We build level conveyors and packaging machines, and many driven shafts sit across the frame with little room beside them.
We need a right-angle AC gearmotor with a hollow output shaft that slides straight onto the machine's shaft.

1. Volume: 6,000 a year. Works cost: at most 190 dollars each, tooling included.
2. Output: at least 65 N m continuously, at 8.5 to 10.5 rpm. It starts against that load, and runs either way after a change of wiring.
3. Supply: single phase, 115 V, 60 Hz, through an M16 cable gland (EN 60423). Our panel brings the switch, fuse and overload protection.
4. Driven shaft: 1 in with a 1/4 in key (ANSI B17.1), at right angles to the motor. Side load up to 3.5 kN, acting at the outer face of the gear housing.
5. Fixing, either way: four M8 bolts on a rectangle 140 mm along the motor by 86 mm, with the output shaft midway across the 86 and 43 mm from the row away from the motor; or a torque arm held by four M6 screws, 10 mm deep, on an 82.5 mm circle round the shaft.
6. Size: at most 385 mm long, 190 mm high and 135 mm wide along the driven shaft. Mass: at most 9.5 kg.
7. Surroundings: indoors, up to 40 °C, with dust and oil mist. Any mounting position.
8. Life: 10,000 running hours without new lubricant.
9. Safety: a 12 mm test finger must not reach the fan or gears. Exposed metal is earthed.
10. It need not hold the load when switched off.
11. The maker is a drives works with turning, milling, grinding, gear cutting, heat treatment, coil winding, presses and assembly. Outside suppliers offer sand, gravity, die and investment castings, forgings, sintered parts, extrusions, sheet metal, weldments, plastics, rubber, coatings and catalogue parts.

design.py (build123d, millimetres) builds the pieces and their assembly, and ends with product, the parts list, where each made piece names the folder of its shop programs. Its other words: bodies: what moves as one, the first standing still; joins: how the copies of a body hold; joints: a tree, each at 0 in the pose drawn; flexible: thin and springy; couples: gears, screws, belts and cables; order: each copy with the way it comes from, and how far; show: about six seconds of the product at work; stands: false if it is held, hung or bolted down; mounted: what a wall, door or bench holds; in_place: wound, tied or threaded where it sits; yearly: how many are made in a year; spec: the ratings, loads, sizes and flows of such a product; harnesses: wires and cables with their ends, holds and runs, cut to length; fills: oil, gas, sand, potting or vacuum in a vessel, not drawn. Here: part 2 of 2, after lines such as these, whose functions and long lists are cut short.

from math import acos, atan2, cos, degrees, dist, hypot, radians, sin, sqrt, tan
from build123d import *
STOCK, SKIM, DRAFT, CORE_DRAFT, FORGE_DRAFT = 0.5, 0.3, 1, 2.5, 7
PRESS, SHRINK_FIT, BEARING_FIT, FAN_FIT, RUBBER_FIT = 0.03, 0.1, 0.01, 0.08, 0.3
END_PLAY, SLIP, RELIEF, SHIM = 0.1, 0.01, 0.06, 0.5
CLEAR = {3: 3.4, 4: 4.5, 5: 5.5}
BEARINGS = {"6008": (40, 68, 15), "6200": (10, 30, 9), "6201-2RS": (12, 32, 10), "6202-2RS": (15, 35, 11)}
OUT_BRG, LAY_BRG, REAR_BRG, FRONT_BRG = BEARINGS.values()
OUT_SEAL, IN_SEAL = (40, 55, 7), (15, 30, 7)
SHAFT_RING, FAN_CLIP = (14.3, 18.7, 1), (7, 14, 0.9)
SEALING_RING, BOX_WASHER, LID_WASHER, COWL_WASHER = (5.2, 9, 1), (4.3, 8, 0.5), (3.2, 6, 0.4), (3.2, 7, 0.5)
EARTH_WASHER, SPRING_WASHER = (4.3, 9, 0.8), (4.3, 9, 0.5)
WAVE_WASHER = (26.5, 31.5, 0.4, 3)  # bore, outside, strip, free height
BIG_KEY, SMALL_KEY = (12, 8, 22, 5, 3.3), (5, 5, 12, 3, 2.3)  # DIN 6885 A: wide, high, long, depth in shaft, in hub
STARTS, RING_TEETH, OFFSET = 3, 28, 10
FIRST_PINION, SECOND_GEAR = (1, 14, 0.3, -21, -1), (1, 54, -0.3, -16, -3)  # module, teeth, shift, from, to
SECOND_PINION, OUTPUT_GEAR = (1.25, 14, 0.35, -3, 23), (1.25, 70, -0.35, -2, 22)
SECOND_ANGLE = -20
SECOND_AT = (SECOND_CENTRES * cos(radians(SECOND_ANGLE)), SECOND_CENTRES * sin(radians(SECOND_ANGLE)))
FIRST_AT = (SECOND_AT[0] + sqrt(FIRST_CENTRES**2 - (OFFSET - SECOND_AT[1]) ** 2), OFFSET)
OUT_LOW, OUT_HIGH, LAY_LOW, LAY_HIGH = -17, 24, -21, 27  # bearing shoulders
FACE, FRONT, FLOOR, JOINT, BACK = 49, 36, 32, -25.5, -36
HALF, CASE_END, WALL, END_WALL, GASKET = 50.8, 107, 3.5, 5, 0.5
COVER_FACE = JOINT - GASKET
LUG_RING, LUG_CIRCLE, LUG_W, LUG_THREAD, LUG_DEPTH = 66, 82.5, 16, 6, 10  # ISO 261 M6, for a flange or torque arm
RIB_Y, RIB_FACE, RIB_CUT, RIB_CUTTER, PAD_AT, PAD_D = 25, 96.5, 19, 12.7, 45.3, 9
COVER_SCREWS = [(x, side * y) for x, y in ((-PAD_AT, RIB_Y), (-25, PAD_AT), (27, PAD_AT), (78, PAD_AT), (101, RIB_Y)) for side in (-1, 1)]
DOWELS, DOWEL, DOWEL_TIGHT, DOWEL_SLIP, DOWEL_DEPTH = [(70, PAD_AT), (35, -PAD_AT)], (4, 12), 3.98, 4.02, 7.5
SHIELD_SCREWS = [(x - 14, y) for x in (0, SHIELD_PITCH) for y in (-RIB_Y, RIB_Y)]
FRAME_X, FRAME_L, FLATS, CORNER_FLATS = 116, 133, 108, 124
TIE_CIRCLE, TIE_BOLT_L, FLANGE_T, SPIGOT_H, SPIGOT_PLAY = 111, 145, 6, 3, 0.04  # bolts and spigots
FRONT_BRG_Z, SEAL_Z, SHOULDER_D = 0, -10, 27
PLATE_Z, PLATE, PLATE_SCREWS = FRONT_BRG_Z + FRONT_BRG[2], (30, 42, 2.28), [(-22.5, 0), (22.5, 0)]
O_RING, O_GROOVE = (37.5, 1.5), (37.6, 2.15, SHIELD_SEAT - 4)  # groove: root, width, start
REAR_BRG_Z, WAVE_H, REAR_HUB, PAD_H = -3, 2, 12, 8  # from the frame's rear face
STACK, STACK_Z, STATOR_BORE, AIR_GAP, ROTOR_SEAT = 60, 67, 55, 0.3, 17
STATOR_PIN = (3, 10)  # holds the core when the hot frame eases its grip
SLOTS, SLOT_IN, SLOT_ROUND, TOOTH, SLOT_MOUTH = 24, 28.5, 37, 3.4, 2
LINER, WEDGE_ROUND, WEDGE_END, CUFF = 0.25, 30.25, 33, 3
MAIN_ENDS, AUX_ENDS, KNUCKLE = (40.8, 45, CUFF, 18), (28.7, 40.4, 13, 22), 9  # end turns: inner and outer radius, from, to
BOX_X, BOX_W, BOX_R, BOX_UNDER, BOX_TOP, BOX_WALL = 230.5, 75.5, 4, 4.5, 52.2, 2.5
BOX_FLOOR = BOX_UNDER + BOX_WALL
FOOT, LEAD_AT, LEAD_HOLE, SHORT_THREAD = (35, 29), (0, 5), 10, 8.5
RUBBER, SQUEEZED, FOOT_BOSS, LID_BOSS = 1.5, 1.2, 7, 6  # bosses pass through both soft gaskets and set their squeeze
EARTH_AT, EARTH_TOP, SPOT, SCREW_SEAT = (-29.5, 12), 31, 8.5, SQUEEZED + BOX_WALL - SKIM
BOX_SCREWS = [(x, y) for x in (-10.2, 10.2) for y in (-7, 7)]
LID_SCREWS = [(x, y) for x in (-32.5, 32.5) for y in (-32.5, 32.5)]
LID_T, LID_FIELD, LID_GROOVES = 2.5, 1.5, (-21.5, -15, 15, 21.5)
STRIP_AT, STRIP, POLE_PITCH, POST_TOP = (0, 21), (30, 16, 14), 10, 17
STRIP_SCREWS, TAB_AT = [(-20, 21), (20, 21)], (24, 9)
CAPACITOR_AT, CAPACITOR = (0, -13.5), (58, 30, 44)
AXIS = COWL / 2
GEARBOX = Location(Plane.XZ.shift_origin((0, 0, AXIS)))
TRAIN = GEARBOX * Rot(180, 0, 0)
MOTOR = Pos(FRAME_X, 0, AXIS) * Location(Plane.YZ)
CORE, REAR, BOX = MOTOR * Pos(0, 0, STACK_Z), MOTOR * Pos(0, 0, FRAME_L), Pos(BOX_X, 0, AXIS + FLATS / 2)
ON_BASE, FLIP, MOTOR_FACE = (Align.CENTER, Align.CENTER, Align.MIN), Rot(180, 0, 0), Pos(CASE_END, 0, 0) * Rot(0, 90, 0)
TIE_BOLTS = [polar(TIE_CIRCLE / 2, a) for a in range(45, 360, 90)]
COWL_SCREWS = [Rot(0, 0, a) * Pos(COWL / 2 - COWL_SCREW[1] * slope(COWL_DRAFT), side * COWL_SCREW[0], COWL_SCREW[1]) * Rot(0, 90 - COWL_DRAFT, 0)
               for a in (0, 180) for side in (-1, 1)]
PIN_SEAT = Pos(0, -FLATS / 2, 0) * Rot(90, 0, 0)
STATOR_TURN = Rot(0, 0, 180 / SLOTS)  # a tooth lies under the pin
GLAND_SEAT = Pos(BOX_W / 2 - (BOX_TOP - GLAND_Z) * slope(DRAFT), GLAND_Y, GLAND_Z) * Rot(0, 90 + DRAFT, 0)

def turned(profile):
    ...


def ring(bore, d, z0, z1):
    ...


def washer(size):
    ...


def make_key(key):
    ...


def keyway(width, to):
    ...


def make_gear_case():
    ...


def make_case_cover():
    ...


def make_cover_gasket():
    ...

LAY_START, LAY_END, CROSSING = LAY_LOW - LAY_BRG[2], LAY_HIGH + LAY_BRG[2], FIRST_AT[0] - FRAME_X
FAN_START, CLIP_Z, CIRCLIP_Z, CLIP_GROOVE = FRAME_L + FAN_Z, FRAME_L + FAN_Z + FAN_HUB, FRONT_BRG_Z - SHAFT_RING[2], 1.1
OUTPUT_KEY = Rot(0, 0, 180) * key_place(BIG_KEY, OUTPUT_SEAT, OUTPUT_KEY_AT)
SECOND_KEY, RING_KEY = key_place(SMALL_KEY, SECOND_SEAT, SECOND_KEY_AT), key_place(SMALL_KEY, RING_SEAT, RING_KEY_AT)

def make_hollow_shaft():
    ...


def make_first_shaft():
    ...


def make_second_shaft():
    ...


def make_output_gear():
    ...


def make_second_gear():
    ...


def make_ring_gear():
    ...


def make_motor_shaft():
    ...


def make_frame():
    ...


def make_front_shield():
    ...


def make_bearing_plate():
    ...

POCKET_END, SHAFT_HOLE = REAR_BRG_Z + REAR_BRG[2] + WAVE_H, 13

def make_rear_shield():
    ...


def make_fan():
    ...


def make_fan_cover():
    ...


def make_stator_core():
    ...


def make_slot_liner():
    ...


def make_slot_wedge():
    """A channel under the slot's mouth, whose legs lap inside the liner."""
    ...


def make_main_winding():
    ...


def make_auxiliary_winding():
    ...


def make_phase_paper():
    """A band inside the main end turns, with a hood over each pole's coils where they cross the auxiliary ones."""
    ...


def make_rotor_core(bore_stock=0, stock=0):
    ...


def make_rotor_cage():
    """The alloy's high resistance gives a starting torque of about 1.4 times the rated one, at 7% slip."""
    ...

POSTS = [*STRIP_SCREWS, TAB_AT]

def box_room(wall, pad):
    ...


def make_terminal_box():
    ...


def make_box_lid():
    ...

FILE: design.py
def make_lid_gasket():
    with BuildPart() as gasket:
        with BuildSketch():
            RectangleRounded(BOX_W, BOX_W, BOX_R)
            add(box_room(3.5, 11.5), mode=Mode.SUBTRACT)
            with Locations(LID_SCREWS):
                Circle(LID_BOSS / 2 + 0.2, mode=Mode.SUBTRACT)
        extrude(amount=RUBBER)
    return gasket.part


def make_box_gasket():
    with BuildPart() as gasket:
        with BuildSketch():
            RectangleRounded(*FOOT, BOX_R)
            with Locations(LEAD_AT):
                Circle(LEAD_HOLE / 2, mode=Mode.SUBTRACT)
            with Locations(BOX_SCREWS):
                Circle(FOOT_BOSS / 2 + 0.2, mode=Mode.SUBTRACT)
        extrude(amount=RUBBER)
    return gasket.part


# ---------------------------------------------------------------- bought parts

def make_bearing(size):  # the balls are one round band on the outer ring, which runs in the inner ring's track
    bore, d, width = size
    race, pitch = bore + 0.32 * (d - bore), (bore + d) / 2
    balls, track = (Pos(0, 0, width / 2) * Torus(pitch / 2, (pitch - race) / 2 + depth) for depth in (0.48, 0.5))
    return ring(bore, race, 0, width) - track, ring(race + 0.6, d, 0, width) + balls


def make_seal(size):
    """A lip seal, its closed side on z = 0 and its lip toward the grease."""
    r, rim, width = size[0] / 2, (size[1] + RUBBER_FIT) / 2, size[2]
    return turned([(r + 0.4, 0), (rim, 0), (rim, width), (rim - 1.5, width), (rim - 1.5, 1.5), (r + 2, 1.5), (r + 2, width - 1),
                   (r + 0.6, width - 1), (r - 0.2, width - 2), (r + 0.4, width - 4)])


def make_circlip(size):  # an open ring without lugs
    with BuildPart() as clip:
        add(ring(size[0], size[1], 0, size[2]))
        add(keyway(size[0] / 5, size[1]), mode=Mode.SUBTRACT)
    return clip.part


def make_wave_washer():
    """Three waves at their free height; pressed into their room they give about 55 N."""
    bore, d, strip, free = WAVE_WASHER
    with BuildPart() as washer:
        for wave in range(3):
            for angle in range(120 * wave, 120 * wave + 121, 15):
                with BuildSketch(Plane.XZ.rotated((0, 0, angle))):
                    with Locations(((bore + d) / 4, WAVE_H / 2 + (free - strip) / 2 * cos(radians(3 * angle)))):
                        Rectangle((d - bore) / 2, strip)
            loft()
    return washer.part


def make_screw(d, length, head, high):  # without its socket or recess
    return turned([(0, -length), (d / 2, -length), (d / 2, 0), (head / 2, 0), (head / 2, high - 0.5), (head / 2 - 0.5, high), (0, high)])


def make_button_screw(d, length, head, high):  # without its socket
    with BuildPart() as screw:
        with BuildSketch(Plane.XZ):
            with BuildLine():
                sides = Polyline((0.38 * d, high), (0, high), (0, -length), (d / 2, -length), (d / 2, 0), (head / 2, 0), (head / 2, 0.4))
                RadiusArc(sides @ 0, sides @ 1, d)
            make_face()
        revolve(axis=Axis.Z)
    return screw.part


def make_gland():
    return turned([(4, -8), (8, -8), (8, 0), (10.6, 0), (10.6, 20), (7.6, 25), (4, 25)])


def make_grommet():
    r = (LEAD_HOLE + RUBBER_FIT) / 2
    return turned([(3.5, -11.5), (r, -11.5), (r, 0), (6, 0), (6, 1.5), (3.5, 1.5)])


def make_terminal_strip():
    with BuildPart() as strip:
        with BuildSketch():
            SlotCenterToCenter(2 * STRIP_SCREWS[1][0], 10)
            with Locations([(x, 0) for x, _ in STRIP_SCREWS]):
                Circle(CLEAR[4] / 2, mode=Mode.SUBTRACT)
        extrude(amount=2)
        Box(*STRIP, align=ON_BASE)
        with Locations([(k * POLE_PITCH, 0, STRIP[2]) for k in (-1, 0, 1)]), GridLocations(4, 8, 2, 2):
            Hole(1.2, 1)
    return strip.part


def make_capacitor():
    with BuildPart() as capacitor:
        Box(*CAPACITOR, align=ON_BASE)
        fillet(capacitor.edges().filter_by(Axis.Z), 2)
        with BuildSketch(Pos(Vector(*TAB_AT, POST_TOP) - Vector(*CAPACITOR_AT, BOX_FLOOR))):
            with Locations((0, -5)):
                SlotCenterToCenter(10, 9, rotation=90)
            Circle(CLEAR[4] / 2, mode=Mode.SUBTRACT)
        extrude(amount=2)
    return capacitor.part


# ---------------------------------------------------------------- assembly

def meshed(turn, gear, pinion, line):
    """How far a pinion stands turned, in mesh with a gear from which it lies in the direction line."""
    return line + 180 + (180 - (turn - line) * gear[1]) / pinion[1]


OUTPUT_TURN = -90
SECOND_TURN = meshed(OUTPUT_TURN + 180, OUTPUT_GEAR, SECOND_PINION, SECOND_ANGLE)
FIRST_TURN = meshed(SECOND_TURN, SECOND_GEAR, FIRST_PINION, degrees(atan2(FIRST_AT[1] - SECOND_AT[1], FIRST_AT[0] - SECOND_AT[0])))
OUTPUT = TRAIN * Rot(0, 0, OUTPUT_TURN)
SECOND, FIRST = TRAIN * Pos(SECOND_AT) * Rot(0, 0, SECOND_TURN), TRAIN * Pos(FIRST_AT) * Rot(0, 0, FIRST_TURN)
ROTOR, STATOR = MOTOR * Rot(0, 0, 180 - FIRST_TURN * RING_TEETH / STARTS), CORE * STATOR_TURN

if __name__ == "__main__":
    out_rings, lay_rings, rear_rings, front_rings = map(make_bearing, BEARINGS.values())
    out_places = [OUTPUT * Pos(0, 0, z) for z in (OUT_LOW - OUT_BRG[2], OUT_HIGH)]
    lay_places = [shaft * Pos(0, 0, z) for shaft in (FIRST, SECOND) for z in (LAY_START, LAY_HIGH)]
    shim_places = [FIRST * Pos(0, 0, LAY_START - SHIM), FIRST * Pos(0, 0, LAY_END), SECOND * Pos(0, 0, LAY_END)]
    rib_places = [GEARBOX * MOTOR_FACE * Pos(*at, RIB_FACE - CASE_END) * FLIP for at in SHIELD_SCREWS]
    slot_places = [STATOR * Rot(0, 0, 360 * k / SLOTS) for k in range(SLOTS)]
    foot_places = [BOX * Pos(*at, SCREW_SEAT) for at in BOX_SCREWS]
    lid_places = [BOX * Pos(*at, BOX_TOP + SQUEEZED + LID_T) for at in LID_SCREWS]
    earth_place = BOX * Pos(*EARTH_AT, EARTH_TOP + BOX_WASHER[2])
    small_key, out_seal, shim, dowel = make_key(SMALL_KEY), make_seal(OUT_SEAL), ring(22, 29.9, 0, SHIM), ring(0, DOWEL[0], 0, DOWEL[1])
    liner, wedge, paper = make_slot_liner(), make_slot_wedge(), make_phase_paper()
    sealing_ring, box_washer, lid_washer, cowl_washer = map(washer, (SEALING_RING, BOX_WASHER, LID_WASHER, COWL_WASHER))
    cap_screw, button_screw, tie_bolt = make_screw(5, 20, 8.5, 5), make_button_screw(5, 20, 9.5, 2.75), make_screw(4, TIE_BOLT_L, 7, 4)
    pan_screw, post_screw, small_screw = make_screw(4, 10, 8, 3.1), make_screw(4, 8, 8, 3.1), make_screw(3, 10, 5.6, 2.4)
    assembly = Compound(children=[
        GEARBOX * make_gear_case(),  # Gear case-1
        GEARBOX * make_case_cover(),  # Case cover-1
        GEARBOX * Pos(0, 0, COVER_FACE) * make_cover_gasket(),  # Cover gasket-1
        *[GEARBOX * Pos(*at, JOINT - DOWEL[1] / 2) * dowel for at in DOWELS],  # Dowel
        *[GEARBOX * Pos(*at, BACK) * FLIP * button_screw for at in COVER_SCREWS],  # Cover screw, thread lock
        OUTPUT * make_hollow_shaft(),  # Hollow shaft-1
        OUTPUT * Rot(0, 0, 180) * make_output_gear(),  # Output gear-1
        OUTPUT * OUTPUT_KEY * make_key(BIG_KEY),  # Output key-1
        SECOND * make_second_shaft(),  # Second pinion shaft-1
        SECOND * make_second_gear(),  # Second gear-1
        FIRST * make_first_shaft(),  # First pinion shaft-1
        FIRST * make_ring_gear(),  # Hypoid ring gear-1
        *[place * small_key for place in (FIRST * RING_KEY, SECOND * SECOND_KEY)],  # Gear key
        *[place * out_rings[0] for place in out_places],  # Output bearing inner ring
        *[place * out_rings[1] for place in out_places],  # Output bearing outer ring
        *[place * lay_rings[0] for place in lay_places],  # Gear bearing inner ring
        *[place * lay_rings[1] for place in lay_places],  # Gear bearing outer ring
        *[place * shim for place in shim_places],  # Shim
        out_places[1] * Pos(0, 0, OUT_BRG[2]) * ring(55, 67.9, 0, SHIM),  # Output shim-1
        *[GEARBOX * side * Pos(0, 0, SKIM - FACE) * out_seal for side in (FLIP, Pos())],  # Output seal
        MOTOR * make_front_shield(),  # Front shield-1
        *[place * sealing_ring for place in rib_places],  # Sealing ring
        *[place * Pos(0, 0, SEALING_RING[2]) * cap_screw for place in rib_places],  # Shield screw, thread lock
        MOTOR * Pos(0, 0, O_GROOVE[2] + O_GROOVE[1] / 2) * Torus(sum(O_RING) / 2, O_RING[1] / 2),  # O-ring-1
        MOTOR * Pos(0, 0, SEAL_Z + IN_SEAL[2]) * FLIP * make_seal(IN_SEAL),  # Input seal-1
        MOTOR * Pos(0, 0, FRONT_BRG_Z) * front_rings[0],  # Front bearing inner ring-1
        MOTOR * Pos(0, 0, FRONT_BRG_Z) * front_rings[1],  # Front bearing outer ring-1
        MOTOR * Pos(0, 0, CIRCLIP_Z) * make_circlip(SHAFT_RING),  # Shaft circlip-1
        MOTOR * Pos(0, 0, PLATE_Z) * make_bearing_plate(),  # Bearing plate-1
        *[MOTOR * Pos(*at, PLATE_Z + PLATE[2]) * pan_screw for at in PLATE_SCREWS],  # Plate screw, thread lock
        ROTOR * make_motor_shaft(),  # Motor shaft-1
        ROTOR * Pos(0, 0, STACK_Z) * make_rotor_core(),  # Rotor core-1
        ROTOR * Pos(0, 0, STACK_Z) * make_rotor_cage(),  # Rotor cage-1
        MOTOR * make_frame(),  # Motor frame-1
        STATOR * make_stator_core(),  # Stator core-1
        CORE * PIN_SEAT * ring(1.8, STATOR_PIN[0], -STATOR_PIN[1], 0),  # Stator pin-1
        *[place * liner for place in slot_places],  # Slot liner
        *[place * wedge for place in slot_places],  # Slot wedge
        STATOR * make_main_winding(),  # Main winding-1
        STATOR * make_auxiliary_winding(),  # Auxiliary winding-1
        *[STATOR * side * Pos(0, 0, STACK / 2 + CUFF) * paper for side in (FLIP, Pos())],  # Phase paper
        REAR * Pos(0, 0, REAR_BRG_Z) * rear_rings[0],  # Rear bearing inner ring-1
        REAR * Pos(0, 0, REAR_BRG_Z) * rear_rings[1],  # Rear bearing outer ring-1
        REAR * Pos(0, 0, POCKET_END - WAVE_H) * make_wave_washer(),  # Wave washer-1
        REAR * make_rear_shield(),  # Rear shield-1
        *[REAR * Pos(*at, FLANGE_T) * tie_bolt for at in TIE_BOLTS],  # Tie bolt, thread lock
        ROTOR * Pos(0, 0, FAN_START) * make_fan(),  # Fan-1
        ROTOR * Pos(0, 0, CLIP_Z) * make_circlip(FAN_CLIP),  # Fan clip-1
        REAR * make_fan_cover(),  # Fan cover-1
        *[REAR * place * cowl_washer for place in COWL_SCREWS],  # Fan cover washer
        *[REAR * place * Pos(0, 0, COWL_WASHER[2]) * small_screw for place in COWL_SCREWS],  # Fan cover screw, thread lock
        BOX * make_box_gasket(),  # Box gasket-1
        BOX * make_terminal_box(),  # Terminal box-1
        *[place * box_washer for place in (*foot_places, BOX * Pos(*EARTH_AT, EARTH_TOP))],  # Toothed washer
        *[place * Pos(0, 0, BOX_WASHER[2]) * pan_screw for place in foot_places],  # Box screw
        BOX * Pos(*LEAD_AT, SQUEEZED + BOX_WALL) * make_grommet(),  # Grommet-1
        BOX * Pos(*STRIP_AT, POST_TOP) * make_terminal_strip(),  # Terminal strip-1
        BOX * Pos(*CAPACITOR_AT, BOX_FLOOR) * make_capacitor(),  # Run capacitor-1
        *[BOX * Pos(*at, POST_TOP + 2) * post_screw for at in POSTS],  # Post screw
        earth_place * washer(EARTH_WASHER),  # Earth washer-1
        earth_place * Pos(0, 0, EARTH_WASHER[2]) * washer(SPRING_WASHER),  # Earth spring washer-1
        earth_place * Pos(0, 0, EARTH_WASHER[2] + SPRING_WASHER[2]) * post_screw,  # Earth screw-1
        BOX * GLAND_SEAT * make_gland(),  # Cable gland-1
        BOX * Pos(0, 0, BOX_TOP) * make_lid_gasket(),  # Lid gasket-1
        BOX * Pos(0, 0, BOX_TOP + SQUEEZED) * make_box_lid(),  # Box lid-1
        *[place * lid_washer for place in lid_places],  # Lid toothed washer
        *[place * Pos(0, 0, LID_WASHER[2]) * small_screw for place in lid_places],  # Lid screw
    ])


def made(folder, material, finish):
    return {"folder": folder, "material": material, "finish": finish}


def copies(name, count):
    return [f"{name}-{k + 1}" for k in range(count)]


def bearing(name, k=1):
    return [f"{name} bearing inner ring-{k}", f"{name} bearing outer ring-{k}"]


def put(what, way, travel):
    return {"put": [what] if isinstance(what, str) else what, "from": way, "travel": travel}


def in_box(x, y, z):
    return list((BOX * Pos(x, y, z)).position)


def under_grommet(x, ends):
    return in_box(x, LEAD_AT[1], sqrt(ends[1] ** 2 - LEAD_AT[1] ** 2) - FLATS / 2)


def leads(name, start, way, size, amps, *wires, **cover):
    """A unit's two leads to the terminal strip: net, colour, pole and entry of each. The far row is left for the supply."""
    top = POST_TOP + STRIP[2]
    pins = {net: in_box(pole * POLE_PITCH + x, STRIP_AT[1] + y, top) for net, _, pole, (x, y) in wires}
    strip = {"on": "Terminal strip-1", "by": "spring", "at": [sum(pair) / 2 for pair in zip(*pins.values())], "out": UP, "row": TAIL,
             "pins": pins, "fitted_in_place": True}
    return {"name": name, "after": "Earth screw-1", "ends": {"unit": {"by": "lead", **start}, "strip": strip},
            "runs": [{"via": ["unit", *way, "strip"], **cover}],
            "wires": [[net, f"unit.{k}", f"strip.{net}", f"{size} {colour}", amps] for k, (net, colour, _, _) in enumerate(wires, 1)]}


NEAR, FAR, NOSE, TAIL, UP, DOWN = [0, -1, 0], [0, 1, 0], [-1, 0, 0], [1, 0, 0], [0, 0, 1], [0, 0, -1]
CAST, GEAR_STEEL, CORE_STEEL, BLACK = "aluminium A380", "case-hardening steel 16MnCr5", "electrical steel M400-50A", "black paint"

product = {
    "name": "Hypoid right-angle AC gearmotor",
    "yearly": 6000,
    "pieces": {
        "Gear case": made("gear_case", CAST, BLACK),
        "Case cover": made("case_cover", CAST, BLACK),
        "Cover gasket": made("cover_gasket", "aramid paper", "dark grey plastic"),
        "Hollow shaft": made("hollow_shaft", "steel C45", "steel"),
        "Output gear": made("output_gear", GEAR_STEEL, "steel"),
        "Second pinion shaft": made("second_shaft", GEAR_STEEL, "steel"),
        "Second gear": made("second_gear", GEAR_STEEL, "steel"),
        "First pinion shaft": made("first_shaft", GEAR_STEEL, "steel"),
        "Hypoid ring gear": made("ring_gear", GEAR_STEEL, "steel"),
        "Motor shaft": made("motor_shaft", GEAR_STEEL, "steel"),
        "Front shield": made("front_shield", CAST, BLACK),
        "Bearing plate": made("bearing_plate", "galvanised steel DX51D", "zinc steel"),
        "Rear shield": made("rear_shield", CAST, BLACK),
        "Motor frame": made("frame", "aluminium 6063-T6", "aluminium"),
        "Stator core": made("stator_core", CORE_STEEL, "steel"),
        "Slot liner": made("slot_liner", "polyester film", "white plastic"),
        "Slot wedge": made("slot_wedge", "polyester film", "white plastic"),
        "Main winding": made("main_winding", "copper winding", "copper"),
        "Auxiliary winding": made("auxiliary_winding", "copper winding", "copper"),
        "Phase paper": made("phase_paper", "insulation winding", "white plastic"),
        "Rotor core": made("rotor_core", CORE_STEEL, "steel"),
        "Rotor cage": made("rotor_cage", CAST, "aluminium"),
        "Fan": made("fan", "PA6-GF30", "black plastic"),
        "Fan cover": made("fan_cover", "PA6-GF30", "black plastic"),
        "Terminal box": made("terminal_box", CAST, BLACK),
        "Box lid": made("box_lid", CAST, BLACK),
        "Lid gasket": made("lid_gasket", "rubber NBR", "black rubber"),
        "Box gasket": made("box_gasket", "rubber NBR", "black rubber"),
        **{f"{name} bearing {part} ring": {"bought": f"BEARING {number}"}
           for name, number in zip(("Output", "Gear", "Rear", "Front"), BEARINGS) for part in ("inner", "outer")},
        "Output seal": {"bought": "lip seal DIN 3760 A 40x55x7 NBR", "material": "rubber NBR", "finish": "black rubber", "grams": 14},
        "Input seal": {"bought": "lip seal DIN 3760 A 15x30x7 NBR", "material": "rubber NBR", "finish": "black rubber", "grams": 6},
        "O-ring": {"bought": "ORING 37.5x1.5", "material": "rubber NBR"},
        "Output key": {"bought": "parallel key DIN 6885 A 12x8x22", "material": "steel C45", "finish": "steel"},
        "Gear key": {"bought": "parallel key DIN 6885 A 5x5x12", "material": "steel C45", "finish": "steel"},
        "Shim": {"bought": "shim ring DIN 988 22x30x0.5, thickness picked at assembly", "material": "spring steel", "finish": "steel"},
        "Output shim": {"bought": "shim ring DIN 988 55x68x0.5, thickness picked at assembly", "material": "spring steel", "finish": "steel"},
        "Shaft circlip": {"bought": "circlip DIN 471 15x1", "material": "spring steel", "finish": "blackened steel", "flexible": True},
        "Wave washer": {"bought": "wave washer 26.5x31.5x0.4, 3 high, for bearing preload", "material": "spring steel", "finish": "blackened steel", "flexible": True},
        "Fan clip": {"bought": "DIN6799 7"},
        "Stator pin": {"bought": "spring pin ISO 8752 3x10", "material": "spring steel", "finish": "blackened steel"},  # 3.3 when free; drawn closed
        "Dowel": {"bought": "ISO2338 4x12"},
        "Cover screw, thread lock": {"bought": "ISO7380 M5x20", "finish": "blackened steel"},
        "Shield screw, thread lock": {"bought": "ISO4762 M5x20", "finish": "blackened steel"},
        "Sealing ring": {"bought": "copper washer DIN 7603 A 5x9x1", "material": "copper", "finish": "copper"},
        "Plate screw, thread lock": {"bought": "ISO7045 M4x10"},
        "Tie bolt, thread lock": {"bought": "motor through bolt M4x145, class 8.8", "material": "bolt steel 23MnB4", "finish": "blackened steel",
                                  "threads": [{"male": True, "d": 4, "pitch": 0.7, "from": [0, 0, 20 - TIE_BOLT_L], "to": [0, 0, -TIE_BOLT_L]}]},
        "Fan cover screw, thread lock": {"bought": "ISO7045 M3x10", "finish": "blackened steel"},
        "Fan cover washer": {"bought": "ISO7089 M3", "finish": "blackened steel"},
        "Lid screw": {"bought": "ISO7045 M3x10", "finish": "blackened steel"},
        # The toothed washers are drawn flat
        "Lid toothed washer": {"bought": "serrated lock washer DIN 6798 A 3.2", "material": "spring steel", "finish": "blackened steel"},
        "Toothed washer": {"bought": "serrated lock washer DIN 6798 A 4.3", "material": "spring steel", "finish": "zinc steel"},
        "Box screw": {"bought": "ISO7045 M4x10"},
        "Post screw": {"bought": "ISO7045 M4x8"},
        "Earth screw": {"bought": "ISO7045 M4x8"},
        "Earth washer": {"bought": "ISO7089 M4"},
        "Earth spring washer": {"bought": "DIN137 M4"},
        "Cable gland": {"bought": "GLAND M16", "finish": "black plastic"},
        "Grommet": {"bought": "sleeve grommet 7x10x13", "material": "rubber EPDM", "finish": "black rubber"},
        "Terminal strip": {"bought": "spring terminal block, 3 poles of 4 conductors, 300 V 10 A", "material": "PA6 V0", "finish": "grey plastic", "grams": 12},
        "Run capacitor": {"bought": "motor run capacitor 30 uF 370 V with leads", "material": "PBT-GF30 V0", "finish": "black plastic", "grams": 95},
    },
    "bodies": {
        "frame": ["Gear case-1"],
        "rotor": ["Motor shaft-1", "Rotor core-1", "Rotor cage-1", "Front bearing inner ring-1", "Rear bearing inner ring-1", "Shaft circlip-1", "Fan-1", "Fan clip-1"],
        "first": ["First pinion shaft-1", "Hypoid ring gear-1", "Gear key-1", "Gear bearing inner ring-1", "Gear bearing inner ring-2"],
        "second": ["Second pinion shaft-1", "Second gear-1", "Gear key-2", "Gear bearing inner ring-3", "Gear bearing inner ring-4"],
        "output": ["Hollow shaft-1", "Output gear-1", "Output key-1", *copies("Output bearing inner ring", 2)],
    },
    "joins": [
        *[[piece, seat, "press"] for seat, pieces in {
            "Motor shaft-1": ["Rotor core-1", "Front bearing inner ring-1", "Rear bearing inner ring-1", "Fan-1"],
            "First pinion shaft-1": ["Hypoid ring gear-1", "Gear bearing inner ring-1", "Gear bearing inner ring-2"],
            "Second pinion shaft-1": ["Second gear-1", "Gear bearing inner ring-3", "Gear bearing inner ring-4"],
            "Hollow shaft-1": ["Output gear-1", *copies("Output bearing inner ring", 2)],
            "Gear case-1": ["Output seal-1", *copies("Dowel", 2)],
            "Case cover-1": ["Output seal-2"],
            "Front shield-1": ["Input seal-1"],
            "Motor frame-1": ["Stator core-1", "Stator pin-1"],  # the frame is shrunk on hot
            "Terminal box-1": ["Grommet-1"]}.items() for piece in pieces],
        ["Rotor cage-1", "Rotor core-1", "overmould"],
        *[[piece, "Stator core-1", "glue"] for piece in copies("Slot liner", SLOTS)],
        *[[wedge, liner, "glue"] for wedge, liner in zip(copies("Slot wedge", SLOTS), copies("Slot liner", SLOTS))],
        *[["Main winding-1" if (k + 1) % 6 < 3 else "Auxiliary winding-1", piece, "glue"] for k, piece in enumerate(copies("Slot liner", SLOTS))],
        *[[piece, "Main winding-1", "glue"] for piece in copies("Phase paper", 2)],
    ],
    "joints": [
        {"name": "motor", "type": "hinge", "on": "frame", "moves": "rotor", "at": list(CORE.position), "axis": TAIL},
        *[{"name": name, "type": "hinge", "on": "frame", "moves": name, "at": list(place.position), "axis": NEAR}
          for name, place in (("first", FIRST), ("second", SECOND), ("output", OUTPUT))],
    ],
    "couples": [
        {"follows": "first", "drive": "motor", "ratio": STARTS / RING_TEETH, "between": ["Hypoid ring gear-1", "Motor shaft-1"]},
        {"follows": "second", "drive": "first", "ratio": -FIRST_PINION[1] / SECOND_GEAR[1], "between": ["Second gear-1", "First pinion shaft-1"]},
        {"follows": "output", "drive": "second", "ratio": -SECOND_PINION[1] / OUTPUT_GEAR[1], "between": ["Output gear-1", "Second pinion shaft-1"]},
    ],
    "order": [
        {"group": "first shaft", "steps": [
            {"put": ["First pinion shaft-1"]}, put("Gear key-1", list(FIRST.x_axis.direction), 10), put("Hypoid ring gear-1", NEAR, 60),
            put(bearing("Gear", 1), NEAR, 15), put(bearing("Gear", 2), FAR, 15)]},
        {"group": "second shaft", "steps": [
            {"put": ["Second pinion shaft-1"]}, put("Gear key-2", list(SECOND.x_axis.direction), 10), put("Second gear-1", NEAR, 30),
            put(bearing("Gear", 3), NEAR, 15), put(bearing("Gear", 4), FAR, 15)]},
        {"group": "output shaft", "steps": [
            {"put": ["Hollow shaft-1"]}, put("Output key-1", DOWN, 15), put("Output gear-1", FAR, 60),
            put(bearing("Output", 1), NEAR, 40), put(bearing("Output", 2), FAR, 30)]},
        {"group": "gear train", "steps": [
            {"put": ["@second shaft"]}, put("@first shaft", list((FIRST.position - SECOND.position).normalized()), 60),
            put("@output shaft", list((OUTPUT.position - SECOND.position).normalized()), 60)]},
        {"group": "cover", "steps": [{"put": ["Case cover-1"]}, put(["Shim-2", "Shim-3", "Output shim-1"], NEAR, 20)]},  # a dab of grease holds them
        {"group": "rotor", "steps": [
            {"put": ["Rotor core-1"]}, put("Rotor cage-1", TAIL, 80), put("Motor shaft-1", NOSE, 140), put(bearing("Rear"), TAIL, 40)]},
        # The coils are drawn into the slots together with their wedges, simplified; the leads go through the frame once it has cooled
        {"group": "stator", "steps": [
            {"put": ["Stator core-1"]}, put(copies("Slot liner", SLOTS), TAIL, 70), put(copies("Slot wedge", SLOTS), TAIL, 70),
            {"put": ["Main winding-1"], "in_place": "wound"}, put("Phase paper-1", NOSE, 20), put("Phase paper-2", TAIL, 20),
            {"put": ["Auxiliary winding-1"], "in_place": "wound"}, put("Motor frame-1", TAIL, 130), put("Stator pin-1", DOWN, 15)]},
        {"group": "motor", "steps": [
            {"put": ["Front shield-1"]}, put(bearing("Front"), TAIL, 20), put("Bearing plate-1", TAIL, 10), put(copies("Plate screw, thread lock", 2), TAIL, 15),
            put("@rotor", TAIL, 55), put("Shaft circlip-1", NOSE, 40), put("Input seal-1", NOSE, 35), put("O-ring-1", NOSE, 30),
            put("@stator", TAIL, 175), put("Wave washer-1", TAIL, 30), put("Rear shield-1", TAIL, 40), put(copies("Tie bolt, thread lock", 4), TAIL, 150),
            put("Fan-1", TAIL, 25), put("Fan clip-1", list(-ROTOR.x_axis.direction), 10), put("Fan cover-1", TAIL, 50),
            *[put(f"{name}-{k}", list((REAR * place).z_axis.direction), 12)
              for k, place in enumerate(COWL_SCREWS, 1) for name in ("Fan cover washer", "Fan cover screw, thread lock")],
            put("Box gasket-1", UP, 10), put("Terminal box-1", UP, 10), put(copies("Toothed washer", 5), UP, 55), put(copies("Box screw", 4), UP, 65),
            put("Grommet-1", UP, 65), put(["Terminal strip-1", "Run capacitor-1"], UP, 50), put(copies("Post screw", 3), UP, 50),
            put("Earth washer-1", UP, 25), put("Earth spring washer-1", UP, 25), put("Earth screw-1", UP, 30),
            put("Cable gland-1", list((BOX * GLAND_SEAT).z_axis.direction), 15), put("Lid gasket-1", UP, 10), put("Box lid-1", UP, 10),
            put(copies("Lid toothed washer", 4), UP, 10), put(copies("Lid screw", 4), UP, 15)]},
        {"put": ["Gear case-1"]}, put(copies("Dowel", 2), FAR, 15), put("@motor", TAIL, 30),
        *[{"put": copies(name, 4), "path": [[-21, 0, 0], [0, 50, 0]]} for name in ("Sealing ring", "Shield screw, thread lock")],
        # The ring gear comes down on the pinion. With the cover trial-fitted, Shim-2 is picked for backlash and contact, and Shim-1 for no end play
        put("Shim-1", FAR, 65), put("@gear train", FAR, 85), put("Cover gasket-1", FAR, 30), put("@cover", FAR, 30),
        put(copies("Cover screw, thread lock", len(COVER_SCREWS)), FAR, 25), put("Output seal-1", NEAR, 15), put("Output seal-2", FAR, 15),
    ],
    "harnesses": [
        leads("Main leads", {"on": "Main winding-1", "at": under_grommet(-1.5, MAIN_ENDS), "out": UP, "row": FAR, "pitch": 1.8},
              [66, in_box(-1.6, LEAD_AT[1], 3), in_box(-5, 7, 38)], "AWG20 PTFE 600 V", 1.4, ("L", "blue", -1, (2, -4)), ("N", "white", 0, (-2, -4))),
        leads("Auxiliary leads", {"on": "Auxiliary winding-1", "at": under_grommet(1.5, AUX_ENDS), "out": UP, "row": FAR, "pitch": 1.8},
              [71, in_box(1.6, LEAD_AT[1], 3), in_box(5, 7, 38)], "AWG20 PTFE 600 V", 2.05, ("N", "yellow", 0, (2, -4)), ("Z", "red", 1, (-2, -4))),
        leads("Capacitor leads", {"on": "Run capacitor-1", "at": in_box(-18, CAPACITOR_AT[1] + CAPACITOR[1] / 2, 42), "out": FAR, "row": TAIL, "pitch": 4},
              [38, in_box(-14, 16, 46)], "AWG20", 2.05, ("L", "black", -1, (-2, -4)), ("Z", "brown", 1, (2, -4)), cover="sleeve"),
    ],
    "spec": {
        "size": [346, None, None], "grams": 8600, "volts": 115, "watts": 200, "rpm": 1674,  # watts drawn; 93 reach the pinion
        "mates": [["Hollow shaft-1", "keyed hub 1 in"], ["Gear case-1", f"PCD {LUG_CIRCLE}"]],
        "work": [{"drive": "motor", "by": "motor", "out": "output", "travel": 2, "newtons": 76800, "rated": 530}],
        "loads": [{"joint": "output", "newton_metres": 76.8}, {"on": "Hollow shaft-1", "newtons": 3870, "way": DOWN, "at": [0, -FACE, AXIS]}],
    },
    "fills": [{"in": "Gear case-1", "of": "grease", "litres": 0.3}],  # 60% of the free room, so that the hypoid dips
    "show": [{"move": {"motor": 32400}, "seconds": 3.2, "steady": True}, {"move": {"motor": 0}, "seconds": 3.2, "steady": True}],
    "stands": False,
    "mounted": ["Gear case-1"],
}
